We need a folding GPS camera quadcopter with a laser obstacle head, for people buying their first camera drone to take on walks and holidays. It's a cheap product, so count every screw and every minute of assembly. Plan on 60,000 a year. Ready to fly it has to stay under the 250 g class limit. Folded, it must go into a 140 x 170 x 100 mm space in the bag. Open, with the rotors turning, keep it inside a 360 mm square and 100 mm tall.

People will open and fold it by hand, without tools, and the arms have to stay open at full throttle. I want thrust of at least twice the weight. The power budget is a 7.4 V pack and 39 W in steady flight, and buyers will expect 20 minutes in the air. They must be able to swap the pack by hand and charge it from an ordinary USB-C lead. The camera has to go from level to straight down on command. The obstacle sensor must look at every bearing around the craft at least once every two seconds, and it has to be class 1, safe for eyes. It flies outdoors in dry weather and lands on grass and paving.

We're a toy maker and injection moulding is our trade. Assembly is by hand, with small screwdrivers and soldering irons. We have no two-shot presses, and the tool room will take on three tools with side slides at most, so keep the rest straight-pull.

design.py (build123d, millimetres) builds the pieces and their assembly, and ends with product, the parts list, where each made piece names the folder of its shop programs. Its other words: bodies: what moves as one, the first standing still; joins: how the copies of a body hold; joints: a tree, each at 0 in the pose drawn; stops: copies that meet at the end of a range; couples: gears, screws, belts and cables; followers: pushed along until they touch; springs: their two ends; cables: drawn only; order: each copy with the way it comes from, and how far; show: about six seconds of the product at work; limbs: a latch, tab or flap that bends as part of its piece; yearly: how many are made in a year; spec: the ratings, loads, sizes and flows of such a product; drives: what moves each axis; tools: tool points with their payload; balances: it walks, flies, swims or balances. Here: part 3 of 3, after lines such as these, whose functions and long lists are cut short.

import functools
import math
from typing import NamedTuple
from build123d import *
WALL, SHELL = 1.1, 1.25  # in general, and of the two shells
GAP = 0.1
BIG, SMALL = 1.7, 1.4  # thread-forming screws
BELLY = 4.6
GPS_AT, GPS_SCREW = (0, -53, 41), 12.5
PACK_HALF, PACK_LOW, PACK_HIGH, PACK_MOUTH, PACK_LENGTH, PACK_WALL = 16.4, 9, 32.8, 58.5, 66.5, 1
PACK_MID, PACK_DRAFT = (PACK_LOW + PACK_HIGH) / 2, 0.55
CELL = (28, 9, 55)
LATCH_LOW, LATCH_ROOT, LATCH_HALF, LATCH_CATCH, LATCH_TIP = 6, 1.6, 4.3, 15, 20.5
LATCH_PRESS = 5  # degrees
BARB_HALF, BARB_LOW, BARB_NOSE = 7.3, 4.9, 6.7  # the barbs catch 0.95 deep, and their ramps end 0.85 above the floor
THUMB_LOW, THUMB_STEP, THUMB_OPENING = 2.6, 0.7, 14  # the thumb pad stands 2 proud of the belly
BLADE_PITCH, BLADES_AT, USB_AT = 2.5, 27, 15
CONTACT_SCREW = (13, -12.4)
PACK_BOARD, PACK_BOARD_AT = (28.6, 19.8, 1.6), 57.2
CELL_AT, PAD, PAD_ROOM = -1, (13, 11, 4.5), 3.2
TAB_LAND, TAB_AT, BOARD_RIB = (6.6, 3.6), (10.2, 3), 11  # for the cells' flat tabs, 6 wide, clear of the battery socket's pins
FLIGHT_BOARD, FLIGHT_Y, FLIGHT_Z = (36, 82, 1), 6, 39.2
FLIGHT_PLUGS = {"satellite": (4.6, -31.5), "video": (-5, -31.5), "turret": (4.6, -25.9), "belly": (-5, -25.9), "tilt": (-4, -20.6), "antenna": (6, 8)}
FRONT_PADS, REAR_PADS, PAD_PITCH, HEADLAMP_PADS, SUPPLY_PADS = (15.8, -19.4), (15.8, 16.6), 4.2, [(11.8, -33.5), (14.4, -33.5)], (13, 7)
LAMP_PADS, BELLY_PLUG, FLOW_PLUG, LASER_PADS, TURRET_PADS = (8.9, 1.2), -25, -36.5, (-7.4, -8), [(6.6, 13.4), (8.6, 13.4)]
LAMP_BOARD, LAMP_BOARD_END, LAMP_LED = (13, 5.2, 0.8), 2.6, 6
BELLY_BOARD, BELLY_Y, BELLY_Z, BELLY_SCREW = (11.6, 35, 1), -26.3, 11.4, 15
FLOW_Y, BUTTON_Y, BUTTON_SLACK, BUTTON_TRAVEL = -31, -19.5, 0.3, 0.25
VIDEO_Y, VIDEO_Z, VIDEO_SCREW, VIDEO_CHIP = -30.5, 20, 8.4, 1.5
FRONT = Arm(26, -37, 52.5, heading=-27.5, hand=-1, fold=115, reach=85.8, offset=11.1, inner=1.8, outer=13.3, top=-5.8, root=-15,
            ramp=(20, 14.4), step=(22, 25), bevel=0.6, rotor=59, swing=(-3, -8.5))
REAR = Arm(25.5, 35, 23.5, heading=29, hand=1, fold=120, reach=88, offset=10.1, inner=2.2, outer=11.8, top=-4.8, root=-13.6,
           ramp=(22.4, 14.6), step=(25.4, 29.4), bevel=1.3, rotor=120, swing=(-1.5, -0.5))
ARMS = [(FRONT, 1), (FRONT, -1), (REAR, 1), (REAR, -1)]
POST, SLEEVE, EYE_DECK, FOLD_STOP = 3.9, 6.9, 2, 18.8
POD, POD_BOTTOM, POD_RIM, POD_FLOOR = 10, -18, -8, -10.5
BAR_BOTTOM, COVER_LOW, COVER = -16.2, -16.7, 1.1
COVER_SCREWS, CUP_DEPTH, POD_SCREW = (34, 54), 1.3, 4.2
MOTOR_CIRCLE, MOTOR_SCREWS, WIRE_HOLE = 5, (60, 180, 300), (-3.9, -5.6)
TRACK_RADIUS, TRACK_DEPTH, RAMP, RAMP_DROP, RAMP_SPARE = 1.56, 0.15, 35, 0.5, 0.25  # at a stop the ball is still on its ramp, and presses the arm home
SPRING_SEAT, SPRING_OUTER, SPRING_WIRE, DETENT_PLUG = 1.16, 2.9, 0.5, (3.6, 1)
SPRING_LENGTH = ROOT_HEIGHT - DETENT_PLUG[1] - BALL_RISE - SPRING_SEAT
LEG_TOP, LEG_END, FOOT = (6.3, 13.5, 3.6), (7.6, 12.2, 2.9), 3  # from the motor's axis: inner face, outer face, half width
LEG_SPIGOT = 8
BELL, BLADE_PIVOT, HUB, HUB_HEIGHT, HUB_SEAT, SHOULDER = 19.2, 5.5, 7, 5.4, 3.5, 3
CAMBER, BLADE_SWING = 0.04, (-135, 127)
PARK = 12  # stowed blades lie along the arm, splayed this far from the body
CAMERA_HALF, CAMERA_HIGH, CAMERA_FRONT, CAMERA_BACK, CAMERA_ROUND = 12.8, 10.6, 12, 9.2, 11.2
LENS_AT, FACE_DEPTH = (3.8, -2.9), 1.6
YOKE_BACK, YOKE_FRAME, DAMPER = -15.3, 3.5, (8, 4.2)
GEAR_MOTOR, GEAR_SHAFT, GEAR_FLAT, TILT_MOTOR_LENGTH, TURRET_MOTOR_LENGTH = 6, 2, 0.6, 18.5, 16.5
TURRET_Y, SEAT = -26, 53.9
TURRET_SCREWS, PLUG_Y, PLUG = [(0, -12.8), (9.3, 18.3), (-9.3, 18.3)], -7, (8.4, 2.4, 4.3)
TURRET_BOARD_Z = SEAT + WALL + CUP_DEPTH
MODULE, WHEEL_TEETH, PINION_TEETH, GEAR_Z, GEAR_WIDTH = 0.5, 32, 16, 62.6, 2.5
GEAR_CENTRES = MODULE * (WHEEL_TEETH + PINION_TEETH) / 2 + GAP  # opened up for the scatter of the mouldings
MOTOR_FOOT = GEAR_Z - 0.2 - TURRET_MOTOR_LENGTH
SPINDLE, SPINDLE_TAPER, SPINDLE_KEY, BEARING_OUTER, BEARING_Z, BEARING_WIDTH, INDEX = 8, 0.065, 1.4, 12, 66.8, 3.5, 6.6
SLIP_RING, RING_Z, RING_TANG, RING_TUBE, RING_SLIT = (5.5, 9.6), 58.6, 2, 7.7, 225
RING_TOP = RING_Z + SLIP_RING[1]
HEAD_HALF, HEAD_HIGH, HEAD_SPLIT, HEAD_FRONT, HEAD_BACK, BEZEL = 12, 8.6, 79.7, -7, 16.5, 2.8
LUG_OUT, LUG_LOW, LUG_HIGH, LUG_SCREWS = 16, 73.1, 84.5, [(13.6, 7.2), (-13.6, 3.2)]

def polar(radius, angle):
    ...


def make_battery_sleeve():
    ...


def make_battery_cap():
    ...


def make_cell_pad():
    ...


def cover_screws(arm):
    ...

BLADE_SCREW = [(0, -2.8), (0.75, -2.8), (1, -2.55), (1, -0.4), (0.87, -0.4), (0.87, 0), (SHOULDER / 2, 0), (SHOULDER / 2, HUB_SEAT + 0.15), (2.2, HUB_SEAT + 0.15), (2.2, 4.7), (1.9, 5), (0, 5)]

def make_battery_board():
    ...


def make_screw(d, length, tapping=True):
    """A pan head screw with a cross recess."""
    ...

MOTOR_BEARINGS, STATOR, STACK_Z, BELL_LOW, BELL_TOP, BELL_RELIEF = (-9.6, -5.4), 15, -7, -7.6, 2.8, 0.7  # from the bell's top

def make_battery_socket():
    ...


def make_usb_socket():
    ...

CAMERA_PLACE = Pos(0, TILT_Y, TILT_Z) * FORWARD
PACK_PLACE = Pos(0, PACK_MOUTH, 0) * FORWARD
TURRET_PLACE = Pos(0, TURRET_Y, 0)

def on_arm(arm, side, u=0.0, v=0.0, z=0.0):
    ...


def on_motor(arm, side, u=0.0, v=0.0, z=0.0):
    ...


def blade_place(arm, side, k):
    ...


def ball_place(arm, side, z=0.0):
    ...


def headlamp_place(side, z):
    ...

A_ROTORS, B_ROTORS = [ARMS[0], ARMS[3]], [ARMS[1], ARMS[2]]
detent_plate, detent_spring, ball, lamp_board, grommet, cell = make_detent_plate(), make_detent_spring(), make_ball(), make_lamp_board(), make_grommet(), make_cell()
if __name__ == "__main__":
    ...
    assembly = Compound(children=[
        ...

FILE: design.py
        *[TURRET_PLACE * Pos(x, y, HEAD_SPLIT + 1.4) * make_screw(SMALL, 5) for x, y in LUG_SCREWS],  # Head screw
        PACK_PLACE * make_battery_sleeve(),  # Battery sleeve-1
        PACK_PLACE * make_battery_cap(),  # Battery cap-1
        PACK_PLACE * Pos(0, PACK_MID, PACK_BOARD_AT) * make_battery_board(),  # Battery board-1
        PACK_PLACE * Pos(0, BLADES_AT, PACK_BOARD_AT + PACK_BOARD[2]) * make_battery_socket(),  # Battery socket-1
        PACK_PLACE * Pos(0, USB_AT, PACK_BOARD_AT + PACK_BOARD[2]) * make_usb_socket(),  # Charging socket-1
        *[PACK_PLACE * Pos(0, PACK_MID + way * CELL[1] / 2, CELL_AT) * cell for way in (1, -1)],  # Cell
        *[PACK_PLACE * Pos(0, PACK_MID, z - (PAD[2] - PAD_ROOM) / 2) * make_cell_pad() for z in (CELL_AT - PAD_ROOM, CELL_AT + CELL[2])],  # Cell pad
    ])

# ---- The product
ORANGE, BLACK, GREY = "#f4621f plastic", "#161616 plastic", "#47484a plastic"
ARM_NAMES = ["Left front", "Right front", "Left rear", "Right rear"]
BLADE_NAMES = [["Blade A-1", "Blade A-2"], ["Blade B-1", "Blade B-2"], ["Blade B-3", "Blade B-4"], ["Blade A-3", "Blade A-4"]]
MOTOR = "brushless outrunner motor 1503, 2700 KV, 7.4 V, 25 W"
TILT_MOTOR = "stepper gear motor 6 mm, planetary 136:1, two phases, 18 degrees a step, 3.3 V, 0.15 A"
TURRET_MOTOR = "stepper gear motor 6 mm, planetary 26:1, two phases, 18 degrees a step, 3.3 V, 0.15 A"
TURRET_BEARING = "ball bearing MR128ZZ, 8 x 12 x 3.5"
RING = "capsule slip ring 5.5 x 9.6, 4 circuits, 1 A"
SWITCH = "tactile switch 6 x 6 x 4.3, surface mount, 1.6 N"
CAMERA = "camera module 1080p, 120 degree lens, 3.3 V, four-core USB lead"
LASER = "laser ranging module, class 1, 3.3 V 0.3 W"
GPS = "GPS module with 18 x 18 x 4 patch antenna and compass, 3.3 V"
ARM_LEADS = [(1.6, 0.9, "red"), (2.3, 0.5, "yellow"), (3, 0.9, "white"), (3.7, 0.5, "blue"), (4.4, 0.9, "black"), (5.2, 0.64, "grey")]  # height in the eye, diameter
CORES = [(-1.5, "red"), (-0.5, "black"), (0.5, "yellow"), (1.5, "white")]  # place in a four-core lead, in pitches
COMPASS_CORES = [(-2.5, "green"), (2.5, "blue")]
UP, DOWN, AHEAD, BEHIND = [0, 0, 1], [0, 0, -1], [0, -1, 0], [0, 1, 0]


def made(material, finish, *names):
    return {name: {"folder": name.lower().replace(" ", "_"), "material": material, "finish": finish} for name in names}


def bought(name, material, finish, grams, **more):
    return {"bought": name, "material": material, "finish": finish, "grams": grams, **more}


def screws(size, *names):
    return {name: {"bought": size, "finish": "blackened steel"} for name in names}


def tapped(d, pitch, x, y, z0, z1):
    return {"male": False, "d": d, "pitch": pitch, "from": [x, y, z0], "to": [x, y, z1]}


def copies(name, first, last):
    return [f"{name}-{k}" for k in range(first, last + 1)]


def put(names, way=None, travel=30):
    return {"put": [names] if isinstance(names, str) else names, **({"from": way, "travel": travel} if way else {})}


def spot(place):
    return [round(v, 3) for v in place.position]

def stowed(arm, side):
    """The rotor turned across its arm, and both blades laid back along it."""
    name = ARM_NAMES[ARMS.index((arm, side))].lower()
    return {f"{name} rotor": side * (arm.heading + 90 - arm.hand * PARK - arm.rotor), **{f"{name} blade {n + 1}": side * (way - arm.swing[n]) for n, way in enumerate((90, -90))}}


PIECES = {
    **made("ABS", ORANGE, "Lower shell", "Upper shell", "Grille", *(f"{n} cover" for n in ARM_NAMES), "Battery cap", "Battery sleeve"),
    **made("PC-ABS", ORANGE, *(f"{n} arm" for n in ARM_NAMES), "Leg", "Detent plug"),
    **made("ABS", BLACK, "Chin", "Battery bay", "Power button", "Yoke", "Left cheek cap", "Right cheek cap", "Camera front", "Camera back", "Turret plate"),
    **made("ABS", "#38393b plastic", "Turret base", "Head bottom", "Head top"),
    **made("PC", "#ffffff plastic", "Left lamp lens", "Right lamp lens"),
    **made("PC", "#77787b plastic", "Head window"),
    **made("acrylic", "#060607 plastic", "Faceplate"),
    **made("PA6-GF30", GREY, "Blade A", "Blade B"),
    **made("TPE", "black rubber", "Foot"),
    **made("acetal (POM)", BLACK, "Detent plate", "Clutch bush"),
    **made("PA6", "white plastic", "Turret pinion", "Turret wheel"),
    **made("foam", "black foam", "Cell pad"),  # firm EVA, squeezed 30%: 27 N against the 21 N of the plugs
    **made("spring steel", "steel", "Detent spring"),
    **made("aluminium 1050-H14", "aluminium", "Heat spreader"),
    **made("FR4", "green", "Flight board", "Belly board", "Turret board", "Battery board", "Lamp board"),
    "Blade screw": {**made("cold-heading steel C10C", "blackened steel", "Blade screw")["Blade screw"], "threads": [{**tapped(2, 0.4, 0, 0, BLADE_SCREW[0][1], -0.4), "male": True}]},
    **screws("TAPPING 1.4x4", "Contact screw", "Board screw"),
    **screws("TAPPING 1.4x5", "Cover screw", "Lamp screw", "Cheek screw", "Camera screw", "Turret screw", "Head screw"),
    **screws("TAPPING 1.4x7", "Spreader screw"),
    **screws("TAPPING 1.7x5", "Pod screw"),
    **screws("TAPPING 1.7x6", "Nose screw", "Tail screw", "Chin screw"),
    **screws("TAPPING 1.7x7", "Damper screw"),
    **screws("TAPPING 1.7x8", "Leg screw"),
    **screws("TAPPING 1.7x14", "Pivot screw"),
    **screws("ISO7045 M1.6x3", "Motor screw"),  # these and the blade screws are set with thread-locker, which is not listed
    "Detent ball": {"bought": "BALL 3"},
    "Grommet": bought("rubber grommet for a 4 mm hole, 4 x 2.5, 1 mm panel", "rubber", "black rubber", 0.1, flexible=True),
    "Camera damper": bought("silicone damper grommet, 25 Shore A, for a 4 mm hole, 4 x 2.5, 1 mm panel", "silicone", "black rubber", 0.1, flexible=True),  # 12 N/mm each: the camera rocks at 80 Hz, the rotors hover at 153
    "Damper eyelet": bought("tubular rivet DIN 7340 A 2.5 x 0.25 x 3, left unset as a spacer", "brass", "brass", 0.06),
    "Clutch sleeve": bought("silicone tube 3 x 5, 50 Shore A, cut 1.5 long", "silicone", "black rubber", 0.02),  # squeezed 20% by the cheek; slips at about 12 mN m
    "Motor base": bought(MOTOR, "aluminium 7075", "black anodised", 0.8, threads=[tapped(1.6, 0.35, *polar(MOTOR_CIRCLE, a), POD_FLOOR, POD_FLOOR + 2.2) for a in MOTOR_SCREWS]),
    "Motor stator": bought(MOTOR, "copper on silicon steel", "copper", 3.2),
    "Motor bearing": bought(MOTOR, "steel", "steel", 0.2),
    "Motor bell": bought(MOTOR, "aluminium and steel", "#85878a metal", 3.8, threads=[tapped(2, 0.4, x, 0, -BELL_RELIEF, -BELL_TOP) for x in (BLADE_PIVOT, -BLADE_PIVOT)]),
    "Tilt motor": bought(TILT_MOTOR, "steel", "steel", 1.3),
    "Tilt shaft": bought(TILT_MOTOR, "steel", "steel", 0.1),
    "Turret motor": bought(TURRET_MOTOR, "steel", "steel", 1.2),
    "Turret motor shaft": bought(TURRET_MOTOR, "steel", "steel", 0.1),
    "Bearing outer ring": bought(TURRET_BEARING, "steel", "steel", 0.6),
    "Bearing inner ring": bought(TURRET_BEARING, "steel", "steel", 0.4),
    "Slip ring": bought(RING, "plastic and gold-plated contacts", "black plastic", 0.6),
    "Slip ring rotor": bought(RING, "plastic and gold-plated contacts", "black plastic", 0.1),
    "Power switch": bought(SWITCH, "pa6", "black plastic", 0.25),
    "Switch plunger": bought(SWITCH, "pom", "grey plastic", 0.03),
    "Camera module": bought(CAMERA, "plastic and circuit board", "#c9cacc metal", 1.3),
    "Camera lens": bought(CAMERA, "glass", "#4a3a9c paint", 0.03),
    "Laser module": bought(LASER, "plastic and circuit board", "black plastic", 3),
    "Receiver lens": bought(LASER, "glass", "#3c3f4c paint", 0.2),
    "Emitter lens": bought(LASER, "glass", "#54555a paint", 0.02),
    "Satellite module": bought(GPS, "circuit board", "#16324f paint", 1.8),
    "Patch antenna": bought(GPS, "ceramic", "#d9b79a paint", 4.8),
    "Video board": bought("Wi-Fi video transmitter module, 5 GHz, 3.3 V 1.2 W", "circuit board", "#16324f paint", 2.2),
    "Downward camera": bought("optical flow camera module 720p, 3.3 V", "plastic", "black plastic", 0.4),
    "Antenna": bought("printed strip antenna 19 x 3, 2.4 and 5 GHz, with coaxial lead", "circuit board", "black plastic", 0.1),
    "Battery contacts": bought("blade battery connector, plug, 7 poles, 2.5 pitch, 7 A a blade", "PA6 and plated brass", "black plastic", 1.4),
    "Battery socket": bought("blade battery connector, socket, 7 poles, 2.5 pitch, 7 A a blade", "PA6 and plated bronze", "black plastic", 1),
    "Charging socket": bought("USB-C receptacle, vertical, 7.6 high, with four through-hole shell stakes, 5 V 3 A", "stainless steel", "steel", 0.3),
    "Turret plug": bought("pin header 1 x 4, 2.0 pitch", "PA6 and plated brass", "black plastic", 0.1),
    "Turret socket": bought("pin socket 1 x 4, 2.0 pitch, with lead", "PA6 and plated bronze", "black plastic", 0.15),
    "Cell": bought("high-rate lithium polymer pouch cell 902855, 3.7 V, sold as 2200 mAh, 20 A", "foil pouch, lithium polymer", "silver foil", 21),
}

bodies = {"frame": ["Lower shell-1"]}
joints, stops, followers, springs, drives, arm_steps = [], [], [], [], [], []
joins = [["Turret base-1", "Upper shell-1", "snap"], ["Turret socket-1", "Upper shell-1", "glue"], ["Turret plug-1", "Turret board-1", "solder"], ["Turret motor-1", "Turret plate-1", "glue"],
         ["Bearing outer ring-1", "Turret base-1", "glue"], ["Turret wheel-1", "Head bottom-1", "glue"], ["Slip ring-1", "Turret plate-1", "glue"], ["Slip ring rotor-1", "Head bottom-1", "glue"], ["Turret pinion-1", "Turret motor shaft-1", "press"],
         ["Downward camera-1", "Belly board-1", "solder"], ["Power switch-1", "Belly board-1", "solder"], ["Faceplate-1", "Camera front-1", "glue"], ["Camera module-1", "Camera front-1", "glue"], ["Camera lens-1", "Camera module-1", "glue"],
         ["Tilt motor-1", "Camera front-1", "glue"], ["Clutch bush-1", "Tilt shaft-1", "press"], ["Clutch sleeve-1", "Clutch bush-1", "press"], ["Clutch sleeve-1", "Left cheek cap-1", "clamp"],  # bush and pinion are only pushed on: flats drive them and they are shut in
         ["Cell pad-2", "Battery board-1", "glue"], ["Battery cap-1", "Battery sleeve-1", "weld"], ["Battery socket-1", "Battery board-1", "solder"], ["Charging socket-1", "Battery board-1", "solder"],
         ["Cell-1", "Cell-2", "glue"], *([f"Cell pad-{k}", "Cell-1", "glue"] for k in (1, 2)), *([f"Foot-{k}", f"Leg-{k}", "press"] for k in (1, 2)), *([f"Antenna-{k}", f"Leg-{k}", "glue"] for k in (1, 2))]
for k, ((arm, side), name, blades) in enumerate(zip(ARMS, ARM_NAMES, BLADE_NAMES), 1):
    limb, rotor, fold, catch = (f"{name.lower()} {word}" for word in ("arm", "rotor", "fold", "detent"))
    leaves = [f"{name.lower()} blade {n}" for n in (1, 2)]
    moulding, cover, lamp, bell, ball, spring = f"{name} arm-1", f"{name} cover-1", f"Lamp board-{k}", f"Motor bell-{k}", f"Detent ball-{k}", f"Detent spring-{k}"
    plug = f"Detent plug-{k}"
    joins.append([plug, moulding, "glue"])
    motor = [f"Motor base-{k}", f"Motor stator-{k}", *copies("Motor bearing", 2 * k - 1, 2 * k)]
    motor_screws, lid_screws = copies("Motor screw", 3 * k - 2, 3 * k), copies("Cover screw", 2 * k - 1, 2 * k)
    tip = [f"{piece}-{k}" for piece in ("Leg", "Antenna", "Foot", "Leg screw")] if arm is FRONT else [f"Pod screw-{k - 2}"]
    bodies |= {limb: [moulding, cover, lamp, spring, plug, *motor, *motor_screws, *lid_screws, *tip], rotor: [bell, *copies("Blade screw", 2 * k - 1, 2 * k)], catch: [ball], leaves[0]: blades[:1], leaves[1]: blades[1:]}
    hand = 1 if (arm, side) in A_ROTORS else -1
    first = stowed(REAR, side) | {f"{name.split()[0].lower()} rear fold": REAR.fold} if arm is FRONT else {}  # the rear arms fold first, to let the legs pass
    joints += [{"name": fold, "type": "hinge", "on": "frame", "moves": limb, "at": spot(on_arm(arm, side, z=arm.root)), "axis": [0, 0, -arm.hand * side], "range": [0, arm.fold],
                "holds_by": [ball, f"Detent plate-{k}"], "lifted": True, "after": first | stowed(arm, side)},
               {"name": rotor, "type": "hinge", "on": limb, "moves": rotor, "at": spot(on_motor(arm, side)), "axis": UP},
               {"name": catch, "type": "slide", "on": limb, "moves": catch, "at": spot(ball_place(arm, side)), "axis": UP, "range": [0, RAMP_DROP + GAP]},
               *({"name": leaf, "type": "hinge", "on": rotor, "moves": leaf, "at": spot(blade_place(arm, side, n)), "axis": UP, "holds_by": "load",  # loose at rest, held out by their spin
                  "range": sorted(end * hand - side * arm.swing[n] for end in BLADE_SWING)} for n, leaf in enumerate(leaves))]
    stops += [{"joint": fold, "at": end, "between": [moulding, "Lower shell-1"]} for end in (0, arm.fold)]
    followers.append({"joint": catch, "between": [ball, f"Detent plate-{k}"], "toward": -1})
    springs.append({"copy": spring, "from": [catch, spot(ball_place(arm, side, SPRING_SEAT))], "to": [limb, spot(ball_place(arm, side, SPRING_SEAT + SPRING_LENGTH))]})
    drives.append({"joint": rotor, "by": [f"Motor stator-{k}", bell], "rated": 0.008, "peak": 0.0115, "speed": 84000})  # hover takes 5 mN m at 9,200 rpm; 14,000 rpm lift 2.3 times the weight
    leg_steps = [{"group": f"leg {k}", "steps": [put(tip[0]), put(tip[1], UP), put(tip[2], DOWN, 6)]}] if arm is FRONT else []
    arm_steps += [*leg_steps, {"group": limb, "steps": [put(moulding), put([*motor, bell], UP), put(motor_screws, DOWN), put(lamp, DOWN), put(cover, DOWN), put(lid_screws, DOWN),
                                                       *([put(f"@leg {k}", DOWN)] if leg_steps else []), put(tip[-1], DOWN, 40), put(ball, UP), put(spring, UP), put(plug, UP)]}]  # a leg hangs aside on its antenna's lead while the cover goes on

bodies |= {
    "camera": ["Camera front-1", "Camera back-1", "Faceplate-1", "Camera module-1", "Camera lens-1", "Tilt motor-1", *copies("Camera screw", 1, 2)],
    "head": ["Head bottom-1", "Head top-1", "Head window-1", "Laser module-1", "Receiver lens-1", "Emitter lens-1", "Turret wheel-1", "Slip ring rotor-1", "Bearing inner ring-1", *copies("Head screw", 1, 2)],
    "pinion": ["Turret pinion-1", "Turret motor shaft-1"],
    "battery": ["Battery sleeve-1", "Battery cap-1", "Battery board-1", "Battery socket-1", "Charging socket-1", *copies("Cell pad", 1, 2), *copies("Cell", 1, 2)],
    "button": ["Power button-1"],
    "plunger": ["Switch plunger-1"],
}
joints += [
    {"name": "tilt", "type": "hinge", "on": "frame", "moves": "camera", "at": spot(CAMERA_PLACE), "axis": [1, 0, 0], "range": [0, 90]},
    {"name": "turret", "type": "hinge", "on": "frame", "moves": "head", "at": [0, TURRET_Y, BEARING_Z], "axis": UP},  # endless, on a slip ring
    {"name": "pinion", "type": "hinge", "on": "frame", "moves": "pinion", "at": [0, TURRET_Y + GEAR_CENTRES, GEAR_Z], "axis": UP},
    {"name": "battery", "type": "slide", "on": "frame", "moves": "battery", "at": [0, PACK_MOUTH, PACK_MID], "axis": BEHIND, "range": [0, 76], "comes_out": True, "after": {"latch": LATCH_PRESS},
     "holds_by": ["Battery cap-1", "Lower shell-1"]},
    {"name": "power", "type": "slide", "on": "frame", "moves": "button", "at": [0, BUTTON_Y, BELLY], "axis": UP, "range": [0, BUTTON_SLACK + BUTTON_TRAVEL], "holds_by": "hand"},
    {"name": "switch", "type": "slide", "on": "frame", "moves": "plunger", "at": [0, BUTTON_Y, BELLY_Z], "axis": UP, "range": [0, BUTTON_TRAVEL]},
]
stops += [{"joint": "tilt", "at": end, "between": ["Camera front-1", "Right cheek cap-1"]} for end in (0, 90)]
followers.append({"joint": "switch", "between": ["Switch plunger-1", "Power button-1"], "toward": -1})
drives += [{"joint": "tilt", "by": ["Tilt motor-1", "Tilt shaft-1"], "rated": 0.008, "peak": 0.012, "speed": 30},  # 227 steps a second, 0.13 degrees each, counted from the level stop; the clutch sets the peak
           {"joint": "turret", "by": ["Turret motor-1", "Turret motor shaft-1"], "rated": 0.003, "peak": 0.005, "speed": 360}]  # 1,040 steps a turn, counted from the index at every turn

ORDER = [
    *arm_steps,
    {"group": "bay", "steps": [put("Battery bay-1"), put("Battery contacts-1", UP), put(copies("Contact screw", 1, 2), UP)]},
    {"group": "flight board", "steps": [put("Flight board-1"), put(copies("Grommet", 1, 4), UP), put(copies("Damper eyelet", 1, 4), UP)]},
    {"group": "lid", "steps": [put("Upper shell-1"), put("Turret socket-1", UP)]},
    {"group": "yoke", "steps": [put("Yoke-1"), put(copies("Camera damper", 1, 4), BEHIND), put(copies("Damper eyelet", 5, 8), AHEAD)]},
    {"group": "clutch", "steps": [put("Clutch bush-1"), put("Clutch sleeve-1", [-1, 0, 0])]},
    {"group": "tilt drive", "steps": [put(["Tilt motor-1", "Tilt shaft-1"]), put("@clutch", [1, 0, 0])]},
    {"group": "camera", "steps": [put("Camera front-1"), put("Faceplate-1", AHEAD), put(["Camera module-1", "Camera lens-1"], BEHIND), put("@tilt drive", BEHIND), put("Camera back-1", BEHIND),
                                  put(copies("Camera screw", 1, 2), BEHIND)]},
    {"group": "chin", "steps": [
        {"group": "belly board", "steps": [put("Belly board-1"), put("Downward camera-1", DOWN), put(["Power switch-1", "Switch plunger-1"], DOWN)]},
        put("Chin-1"), put("Power button-1", UP), put("@belly board", UP), put(copies("Board screw", 3, 4), UP), put("Video board-1", UP), put("Heat spreader-1", UP), put(copies("Spreader screw", 1, 2), UP),
        put("@yoke", AHEAD, 45), put(copies("Damper screw", 5, 8), AHEAD, 45),
        put("@camera", AHEAD),  # its two plugs go through the yoke's right arm; the leads drop into the open chin's notch
        put(["Left cheek cap-1", "Right cheek cap-1"], AHEAD), put(copies("Cheek screw", 1, 2), AHEAD)]},
    {"group": "optics", "steps": [put(["Laser module-1", "Receiver lens-1", "Emitter lens-1"]), put("Head window-1", AHEAD)]},
    {"group": "turret board", "steps": [put("Turret board-1"), put("Turret plug-1", DOWN)]},
    {"group": "turret drive", "steps": [put("Turret plate-1"), put("@turret board", UP), put(["Turret motor-1", "Turret motor shaft-1"], UP), put("Turret pinion-1", UP),
                                        put(["Slip ring-1", "Slip ring rotor-1"], UP)]},  # the leads of motor and ring are soldered here, in the open
    {"group": "turret", "steps": [
        put("Turret base-1"), put(["Bearing outer ring-1", "Bearing inner ring-1"], UP), put("Head bottom-1", UP), put("Turret wheel-1", DOWN), put("@turret drive", DOWN), put(copies("Turret screw", 1, 3), DOWN),
        put("@optics", UP),  # the slip ring's lead has come up through the spindle, and is plugged into the laser in the open head
        put("Head top-1", UP), put(copies("Head screw", 1, 2), UP)]},
    {"group": "battery board", "steps": [put("Battery board-1"), put(["Battery socket-1", "Charging socket-1"], AHEAD)]},
    {"group": "cells", "steps": [put("Cell-1"), put("Cell-2", DOWN), put("Cell pad-1", BEHIND), put("Cell pad-2", AHEAD), put("@battery board", AHEAD)]},  # the tabs are soldered with the board lying flat; it is then folded onto its pad
    {"group": "battery", "steps": [put("Battery sleeve-1"), put("@cells", BEHIND, 80), put("Battery cap-1", BEHIND)]},
    put("Lower shell-1"), put("Grille-1", UP), put(["Left lamp lens-1", "Right lamp lens-1"], UP), put(copies("Lamp board", 5, 6), UP), put(copies("Lamp screw", 1, 2), UP),
    put(["Satellite module-1", "Patch antenna-1"], UP), put(copies("Board screw", 1, 2), UP), put(copies("Detent plate", 1, 4), UP), put("@bay", UP, 50),
    put("@chin", DOWN), put(copies("Chin screw", 1, 4), DOWN, 40), put("@flight board", UP), put(copies("Damper screw", 1, 4), UP),
    *(put(f"@{name.lower()} arm", UP, 60) for name in ARM_NAMES),
    put("@lid", UP, 50),  # all leads are connected first, the turret's on its service loop
    put([*copies("Pivot screw", 1, 4), *copies("Nose screw", 1, 2), *copies("Tail screw", 1, 2)], DOWN, 45),
    put("@turret", UP), put([blade for pair in BLADE_NAMES for blade in pair], UP), put(copies("Blade screw", 1, 8), UP), put("@battery", BEHIND, 80),
]


def lead(d, colour, *runs):
    """A cable through the points of each (body, points) in turn."""
    way = [(body, Vector(point)) for body, points in runs for point in points]
    units = [(b - a).normalized() for (_, a), (_, b) in zip(way, way[1:])]
    headings = [units[0], *((a + b).normalized() for a, b in zip(units, units[1:])), units[-1]]
    return {"d": d, "finish": f"{colour} rubber", "through": [[body, [round(v, 2) for v in point], [round(v, 2) for v in heading]] for (body, point), heading in zip(way, headings)]}


def within(place, *points):
    return [(place * Pos(point)).position for point in points]


def down_to(name, x=0.0):
    """The last stretch into a socket of the flight board."""
    at = Vector(*FLIGHT_PLUGS[name], FLIGHT_Z + FLIGHT_BOARD[2]) + Vector(x, 0)
    return [at + Vector(0, 0, 3.6), at]


def arm_cables(arm, side, body):
    """Three motor leads, with two lamp leads between them, and, at the front, the antenna's coaxial lead lie one above another round the pivot's sleeve, with a loop of slack beyond it."""
    (_, mid), (lamp, _) = cover_screws(arm)
    lane, top, (hole_u, hole_v), cables = mid + 2.6, FLIGHT_Z + FLIGHT_BOARD[2], WIRE_HOLE, []
    board = COVER_LOW + CUP_DEPTH + COVER + LAMP_BOARD[2]
    for n, (h, d, colour) in enumerate(ARM_LEADS[:6 if arm is FRONT else 5]):
        z, pod = arm.root + h, lambda u, v, z: (arm.reach + u, arm.offset + v, z)
        if n in (1, 3):
            u, v = lamp + LAMP_PADS[0], mid + LAMP_PADS[1] * (n - 2)
            start = [(u, v, board), (u - 1.4, v + 0.3, z + 1.4), (lamp + 2.5, lane, z + 1.1)]
        elif n < 5:
            du, dv = polar(0.55, 60 * n)
            start = [pod(hole_u + du + 0.3, hole_v + dv + 0.4, STACK_Z - 0.9), pod(hole_u + du, hole_v + dv, POD_FLOOR - 0.7), pod(hole_u - 2.6, hole_v + 1.2, 0.8 * h - 15.9), pod(-11, -2, h - 16.4), pod(-21, lane - arm.offset, z + 1.1)]
        else:
            start = [pod(LEG_TOP[0] + WALL + 1.1, 0, POD_BOTTOM - LEG_SPIGOT - 1), pod(9.6, 0, POD_BOTTOM - 2), pod(9.2, 0, POD_BOTTOM + 1.8), pod(7, 0.3, POD_BOTTOM + 3), pod(6, 2.2, POD_BOTTOM + 3.3), pod(3, 3.2, POD_BOTTOM + 3.6), pod(-10.5, 0, -12.4), pod(-21, lane - arm.offset, z + 1.1)]
        run = [*start, (lamp - 2, lane, z + 1.1), (COVER_SCREWS[0] - 2, lane, z + 1.1), (25, mid + 1.6, z + 0.5), (14, mid + 1.2, z), (9, 7, z), *((u, v, z - EYE_DECK + WALL) for u, v in ((4, 5.2), (-0.7, 4), (-3.4, 2.3), (-6.5, 0)))]
        if arm is FRONT:
            x, y = FRONT_PADS[0], FRONT_PADS[1] + PAD_PITCH * n
            loop = [(19.4 - 0.2 * h, -28.5, 39.6 + h), (16.5, -25, 45 + h), (10.5, -22.5 + 0.3 * h, 45.5 + h), (8, y / 2 - 8, 46.5), (11.5, y, top + 3.8), (x - 0.6, y, top + 2.2), (x, y, top)]
            if n == 5:
                plug = FLIGHT_PLUGS["antenna"]
                loop = [loop[0], (17.5, -24.5, 48.5), (12, -15, 48.6), (7.5, -4, 47), (6.4, 4, 42.4), (*plug, top + 1)] if side > 0 else [loop[0], (16.5, -26.5, 48.8), (10, -28, 49.5), (7.5, -37, 46), (6.8, -39.5, 36), (7, -35, 28), (7.5, -22, 26), (8, -17.3, VIDEO_Z + 1)]
        else:
            x, y = REAR_PADS[0], REAR_PADS[1] + PAD_PITCH * n
            loop = [(19.2, 25, 10 + h), (19.2, 14 + 0.8 * h, 14 + 0.7 * h), (19.2, 12.5 + h, 22 - 0.2 * h), (19.1, (12.5 + h + y) / 2, 31 - 0.8 * h), (18.9, y, 37), (18.7, y, top + 1), (17, y + 0.6, top + 3.6), (x - 0.4, y + 0.6, top + 2.4), (x, y, top)]
        cables.append(lead(d, colour, (body, [on_arm(arm, side, *point).position for point in run]), ("frame", [(side * x, y, z) for x, y, z in loop])))
    return cables


def camera_cables():
    """Four cores of the stepper and four of the camera module twist loose in the trunnion, then lie side by side in the yoke's arm and the chin's notch."""
    cables = []
    for (k, colour), way in ((core, way) for way in (1, -1) for core in CORES):
        y, (bore_y, bore_z) = way + 0.45 * k, polar(0.7, 90 - 90 * way + 45 * k)
        if way < 0:
            start = [(CAMERA_HALF - WALL - TILT_MOTOR_LENGTH, 0.9 * k, 0)]
            end = [(-4.5 + 0.4 * k, -41, 29), (-3 + 0.4 * k, -39.5, 35), (-3 + 0.4 * k, -39.4, 43.5), (-2.2 + 0.4 * k, -35, 47.1), (-2.3 + 0.4 * k, -30, 47.2), (-2.5 + 0.4 * k, -24, 47.1), *down_to("tilt", 0.8 * k)]
        else:
            start = [(-1.4, 1.8 + 0.2 * k, 4.1), (-2, 5.4 + 0.3 * k, 4), (-6, 5.6 + 0.3 * k, 2.4), (-9.2, 1.8 + 0.3 * k, 0.8)]
            end = [(-5 + 0.4 * k, -38, 26), (-4 + 0.4 * k, -22, 26), (-4 + 0.8 * k, VIDEO_Y + 13.2, VIDEO_Z + 2.6)]
        arm = within(CAMERA_PLACE, (-16.15, y, -1.8), (-16.1, y, -5), (-15.7, y, YOKE_BACK), (-15.5, y, -18.2))
        cables.append(lead(0.4, colour, ("camera", within(CAMERA_PLACE, *start, (-11.5, bore_y, bore_z), (-14.8, bore_y, bore_z))), ("frame", [*arm, (-14, -45.2, 22 + y), (-11, -44.8, 26.5 + 0.6 * y), *end])))
    return cables


def body_cables():
    top, poles, rise = FLIGHT_Z + FLIGHT_BOARD[2], ((1, "red"), (-1, "black")), lambda x: [(x, -39.5, 35), (x, -39.4, 43.5), (x, -35.5, 47.8)]
    cables = [lead(1.6, colour, ("frame", [(x * 4, CONTACT_SCREW[1] + 2, 35.6), (x * 5, -3, 35.7), (x * 9.5, 3.5, 36), (x * SUPPLY_PADS[0], SUPPLY_PADS[1], FLIGHT_Z)])) for x, colour in poles]
    cables += [lead(0.3, "grey", ("battery", within(PACK_PLACE, (x, PACK_MID + way * CELL[1] / 2, CELL_AT + CELL[2]), (x, PACK_MID + way * TAB_AT[1], PACK_BOARD_AT))))
               for x in (TAB_AT[0], -TAB_AT[0]) for way in (1, -1)]  # flat tabs, 6 wide
    cables += [lead(0.5, colour, ("frame", [*within(headlamp_place(side, LAMP_BOARD[2]), (LAMP_PADS[0], way * LAMP_PADS[1], 0), (LAMP_PADS[0] + 1, way * LAMP_PADS[1], 4)), (side * (18 - way), -46, 45), (side * x, y - 3.5, 45), (side * x, y, top)]))
               for side in (1, -1) for (way, colour), (x, y) in zip(poles, HEADLAMP_PADS)]
    for k, colour in CORES:
        way, (x, y) = math.copysign(1, k), TURRET_PADS[abs(k) > 1]
        cables.append(lead(0.35, colour, ("frame", within(TURRET_PLACE, (0.4 * k, GEAR_CENTRES + 1, MOTOR_FOOT), (0.4 * k, GEAR_CENTRES + 2.4, MOTOR_FOOT - 1.2), (0.4 * k, GEAR_CENTRES + 3.8, MOTOR_FOOT + 0.6), (0.4 * k, GEAR_CENTRES + 3.8, GEAR_Z - 3),
                                                          (way * 2, GEAR_CENTRES + 4, GEAR_Z - 1.6 + 0.4 * abs(k)), (way * (x - 1.2), GEAR_CENTRES + 2.6, GEAR_Z - 2), (way * x, y, TURRET_BOARD_Z + 0.8)))))
    ribbons = {"belly": [(0, BELLY_PLUG, BELLY_Z + 1), (2.5, BELLY_PLUG - 0.3, 17.2), (11.8, -27, 18), (13, -31, 24), (5, -37, 29), *rise(-0.8)[:2], (-0.8, -35, 47.6), (-3.6, -28.5, 47.6)],
               "video": [(3, VIDEO_Y + 13.2, VIDEO_Z + 2.6), (2.5, -21, 27.5), (-2, -33, 29), *rise(FLIGHT_PLUGS["video"][0])],
               "satellite": [(4.6, GPS_AT[1] + 7, GPS_AT[2] - 1.2), (4.6, -42, 40), (4.6, -39.2, 43.8), (4.6, -35.5, 47.8)],
               "turret": [(0, TURRET_Y + PLUG_Y, SEAT - PLUG[2]), (0, -32.2, 47.4), (1.5, -29, 48.4), (6.5, -22, 51), (7, -6, 51), (5, 3, 51.4), (0, 6, 50.4), (-5, 3, 49.6), (-7, -6, 50.5), (-6.5, -20, 51),
                          (-1, -24, 50), (3.8, -25.4, 47)]}  # a service loop: the lid lifts 85 with the lead plugged in
    cables += [lead(0.5, colour, ("frame", [*((x + 0.5 * k, y, z) for x, y, z in way), *down_to(name, k)])) for name, way in ribbons.items() for k, colour in CORES + COMPASS_CORES * (name == "satellite")]
    for k, colour in CORES:
        (x, y), land = polar(0.4, 90 * k), (LASER_PADS[0], LASER_PADS[1] + 1.6 * k)
        slit = within(Rot(0, 0, RING_SLIT), (-0.6, 0.45 * k, RING_Z), (1.2, 0.45 * k, RING_Z - 0.9), (4.6, 0.45 * k, RING_Z - 0.8))
        cables += [lead(0.4, colour, ("head", within(TURRET_PLACE, (x, y, RING_TOP + 2.6), (x, y, HEAD_SPLIT - 5)))),
                   lead(0.4, colour, ("frame", within(TURRET_PLACE, *slit, (land[0] + 1.2, land[1] + 0.6, RING_Z - 0.2), (*land, TURRET_BOARD_Z + 0.8))))]
    return cables + camera_cables() + [
        lead(0.3, "brown", ("frame", [(0, FLOW_PLUG, BELLY_Z + 1), (0, FLOW_PLUG + 1, 15.5), (0, -30, 17), (0, -24, 17.5), (0, -22, VIDEO_Z)])),
    ]


def spin(turns):
    return {f"{name.lower()} rotor": 360 * turns * (-1 if a in A_ROTORS else 1) for name, a in zip(ARM_NAMES, ARMS)}


product = {
    "name": "Folding GPS camera quadcopter with laser obstacle head",
    "yearly": 60000,
    "pieces": PIECES,
    "bodies": bodies,
    "joins": joins,
    "joints": joints,
    "stops": stops,
    "couples": [{"follows": "pinion", "drive": "turret", "ratio": -WHEEL_TEETH / PINION_TEETH, "between": ["Turret pinion-1", "Turret wheel-1"]}],
    "followers": followers,
    "springs": springs,
    "limbs": [{"name": "latch", "of": "Battery cap-1", "box": [[-BARB_HALF - 1, THUMB_LOW - 1, 0], [BARB_HALF + 1, LATCH_LOW + LATCH_ROOT + 0.4, LATCH_TIP + 1]], "at": [0, PACK_MOUTH, LATCH_LOW + LATCH_ROOT / 2], "axis": [-1, 0, 0], "range": [0, LATCH_PRESS]}],
    "drives": drives,
    "tools": [{"on": "Camera front-1", "at": spot(CAMERA_PLACE * Pos(*LENS_AT, CAMERA_FRONT)), "payload_kg": 0}],  # it carries nothing but its camera
    "balances": True,
    # Rails: 7.4 V, 15 A peak, from the two cells through the pack's 20 A fuse, protection and blades to the flight board; 3.3 V, 2 A, from its step-down converter; 5 V, 2 A, by USB-C to the pack's charger.
    # Rotors, 3.5 A peak each: a sensorless three-phase bridge on the flight board, three leads (AWG 26, thin PTFE) through the arm. Lamps, 10 mA each: one switch on 7.4 V, two leads each.
    # Tilt stepper, 2 x 0.15 A: two transistor bridges on the flight board, four cores through the trunnion. Turret stepper, 2 x 0.15 A: two transistor bridges on the turret board, four leads; its index is a reflective sensor there.
    # Laser module: four cores through the slip ring to the turret board, and on through the turret's plug. Satellite module and compass, video board, belly board: a plug each on the flight board.
    # Nose camera: four cores through the trunnion to the video board; downward camera: a flat lead to it. Antennas: left to the receiver, right to the video board. Gyro and barometer are on the flight board.
    # The power switch starts the converter, and the processor holds it on; a second press lets it go: every module is dead, and pull-down resistors hold every bridge shut. A watchdog chip on the flight board shuts the motor bridges when the firmware hangs. Pulling the battery cuts everything.
    # There are no brakes or fans. A bead of silicone relieves each soldered lead at its pad, and is not drawn
    "cables": [*(cable for a, name in zip(ARMS, ARM_NAMES) for cable in arm_cables(*a, f"{name.lower()} arm")), *body_cables()],
    "order": ORDER,
    "show": [{"light": True, "seconds": 0.2},
             {"move": {**spin(3), "turret": 200, "tilt": 30}, "seconds": 1.1, "steady": True},
             {"move": {**spin(7), "turret": 500, "tilt": 90}, "seconds": 1.5, "steady": True},
             {"move": {**spin(10), "turret": 720, "tilt": 0}, "seconds": 1.1, "steady": True},
             {"move": {joint: angle + spin(10).get(joint, 0) for a in ARMS for joint, angle in stowed(*a).items()}, "seconds": 0.8},
             {"move": {"left rear fold": REAR.fold, "right rear fold": REAR.fold}, "seconds": 0.8},
             {"move": {"left front fold": FRONT.fold, "right front fold": FRONT.fold}, "seconds": 0.8}],
    "spec": {"grams": 210, "volts": 7.4, "watts": 39},
}
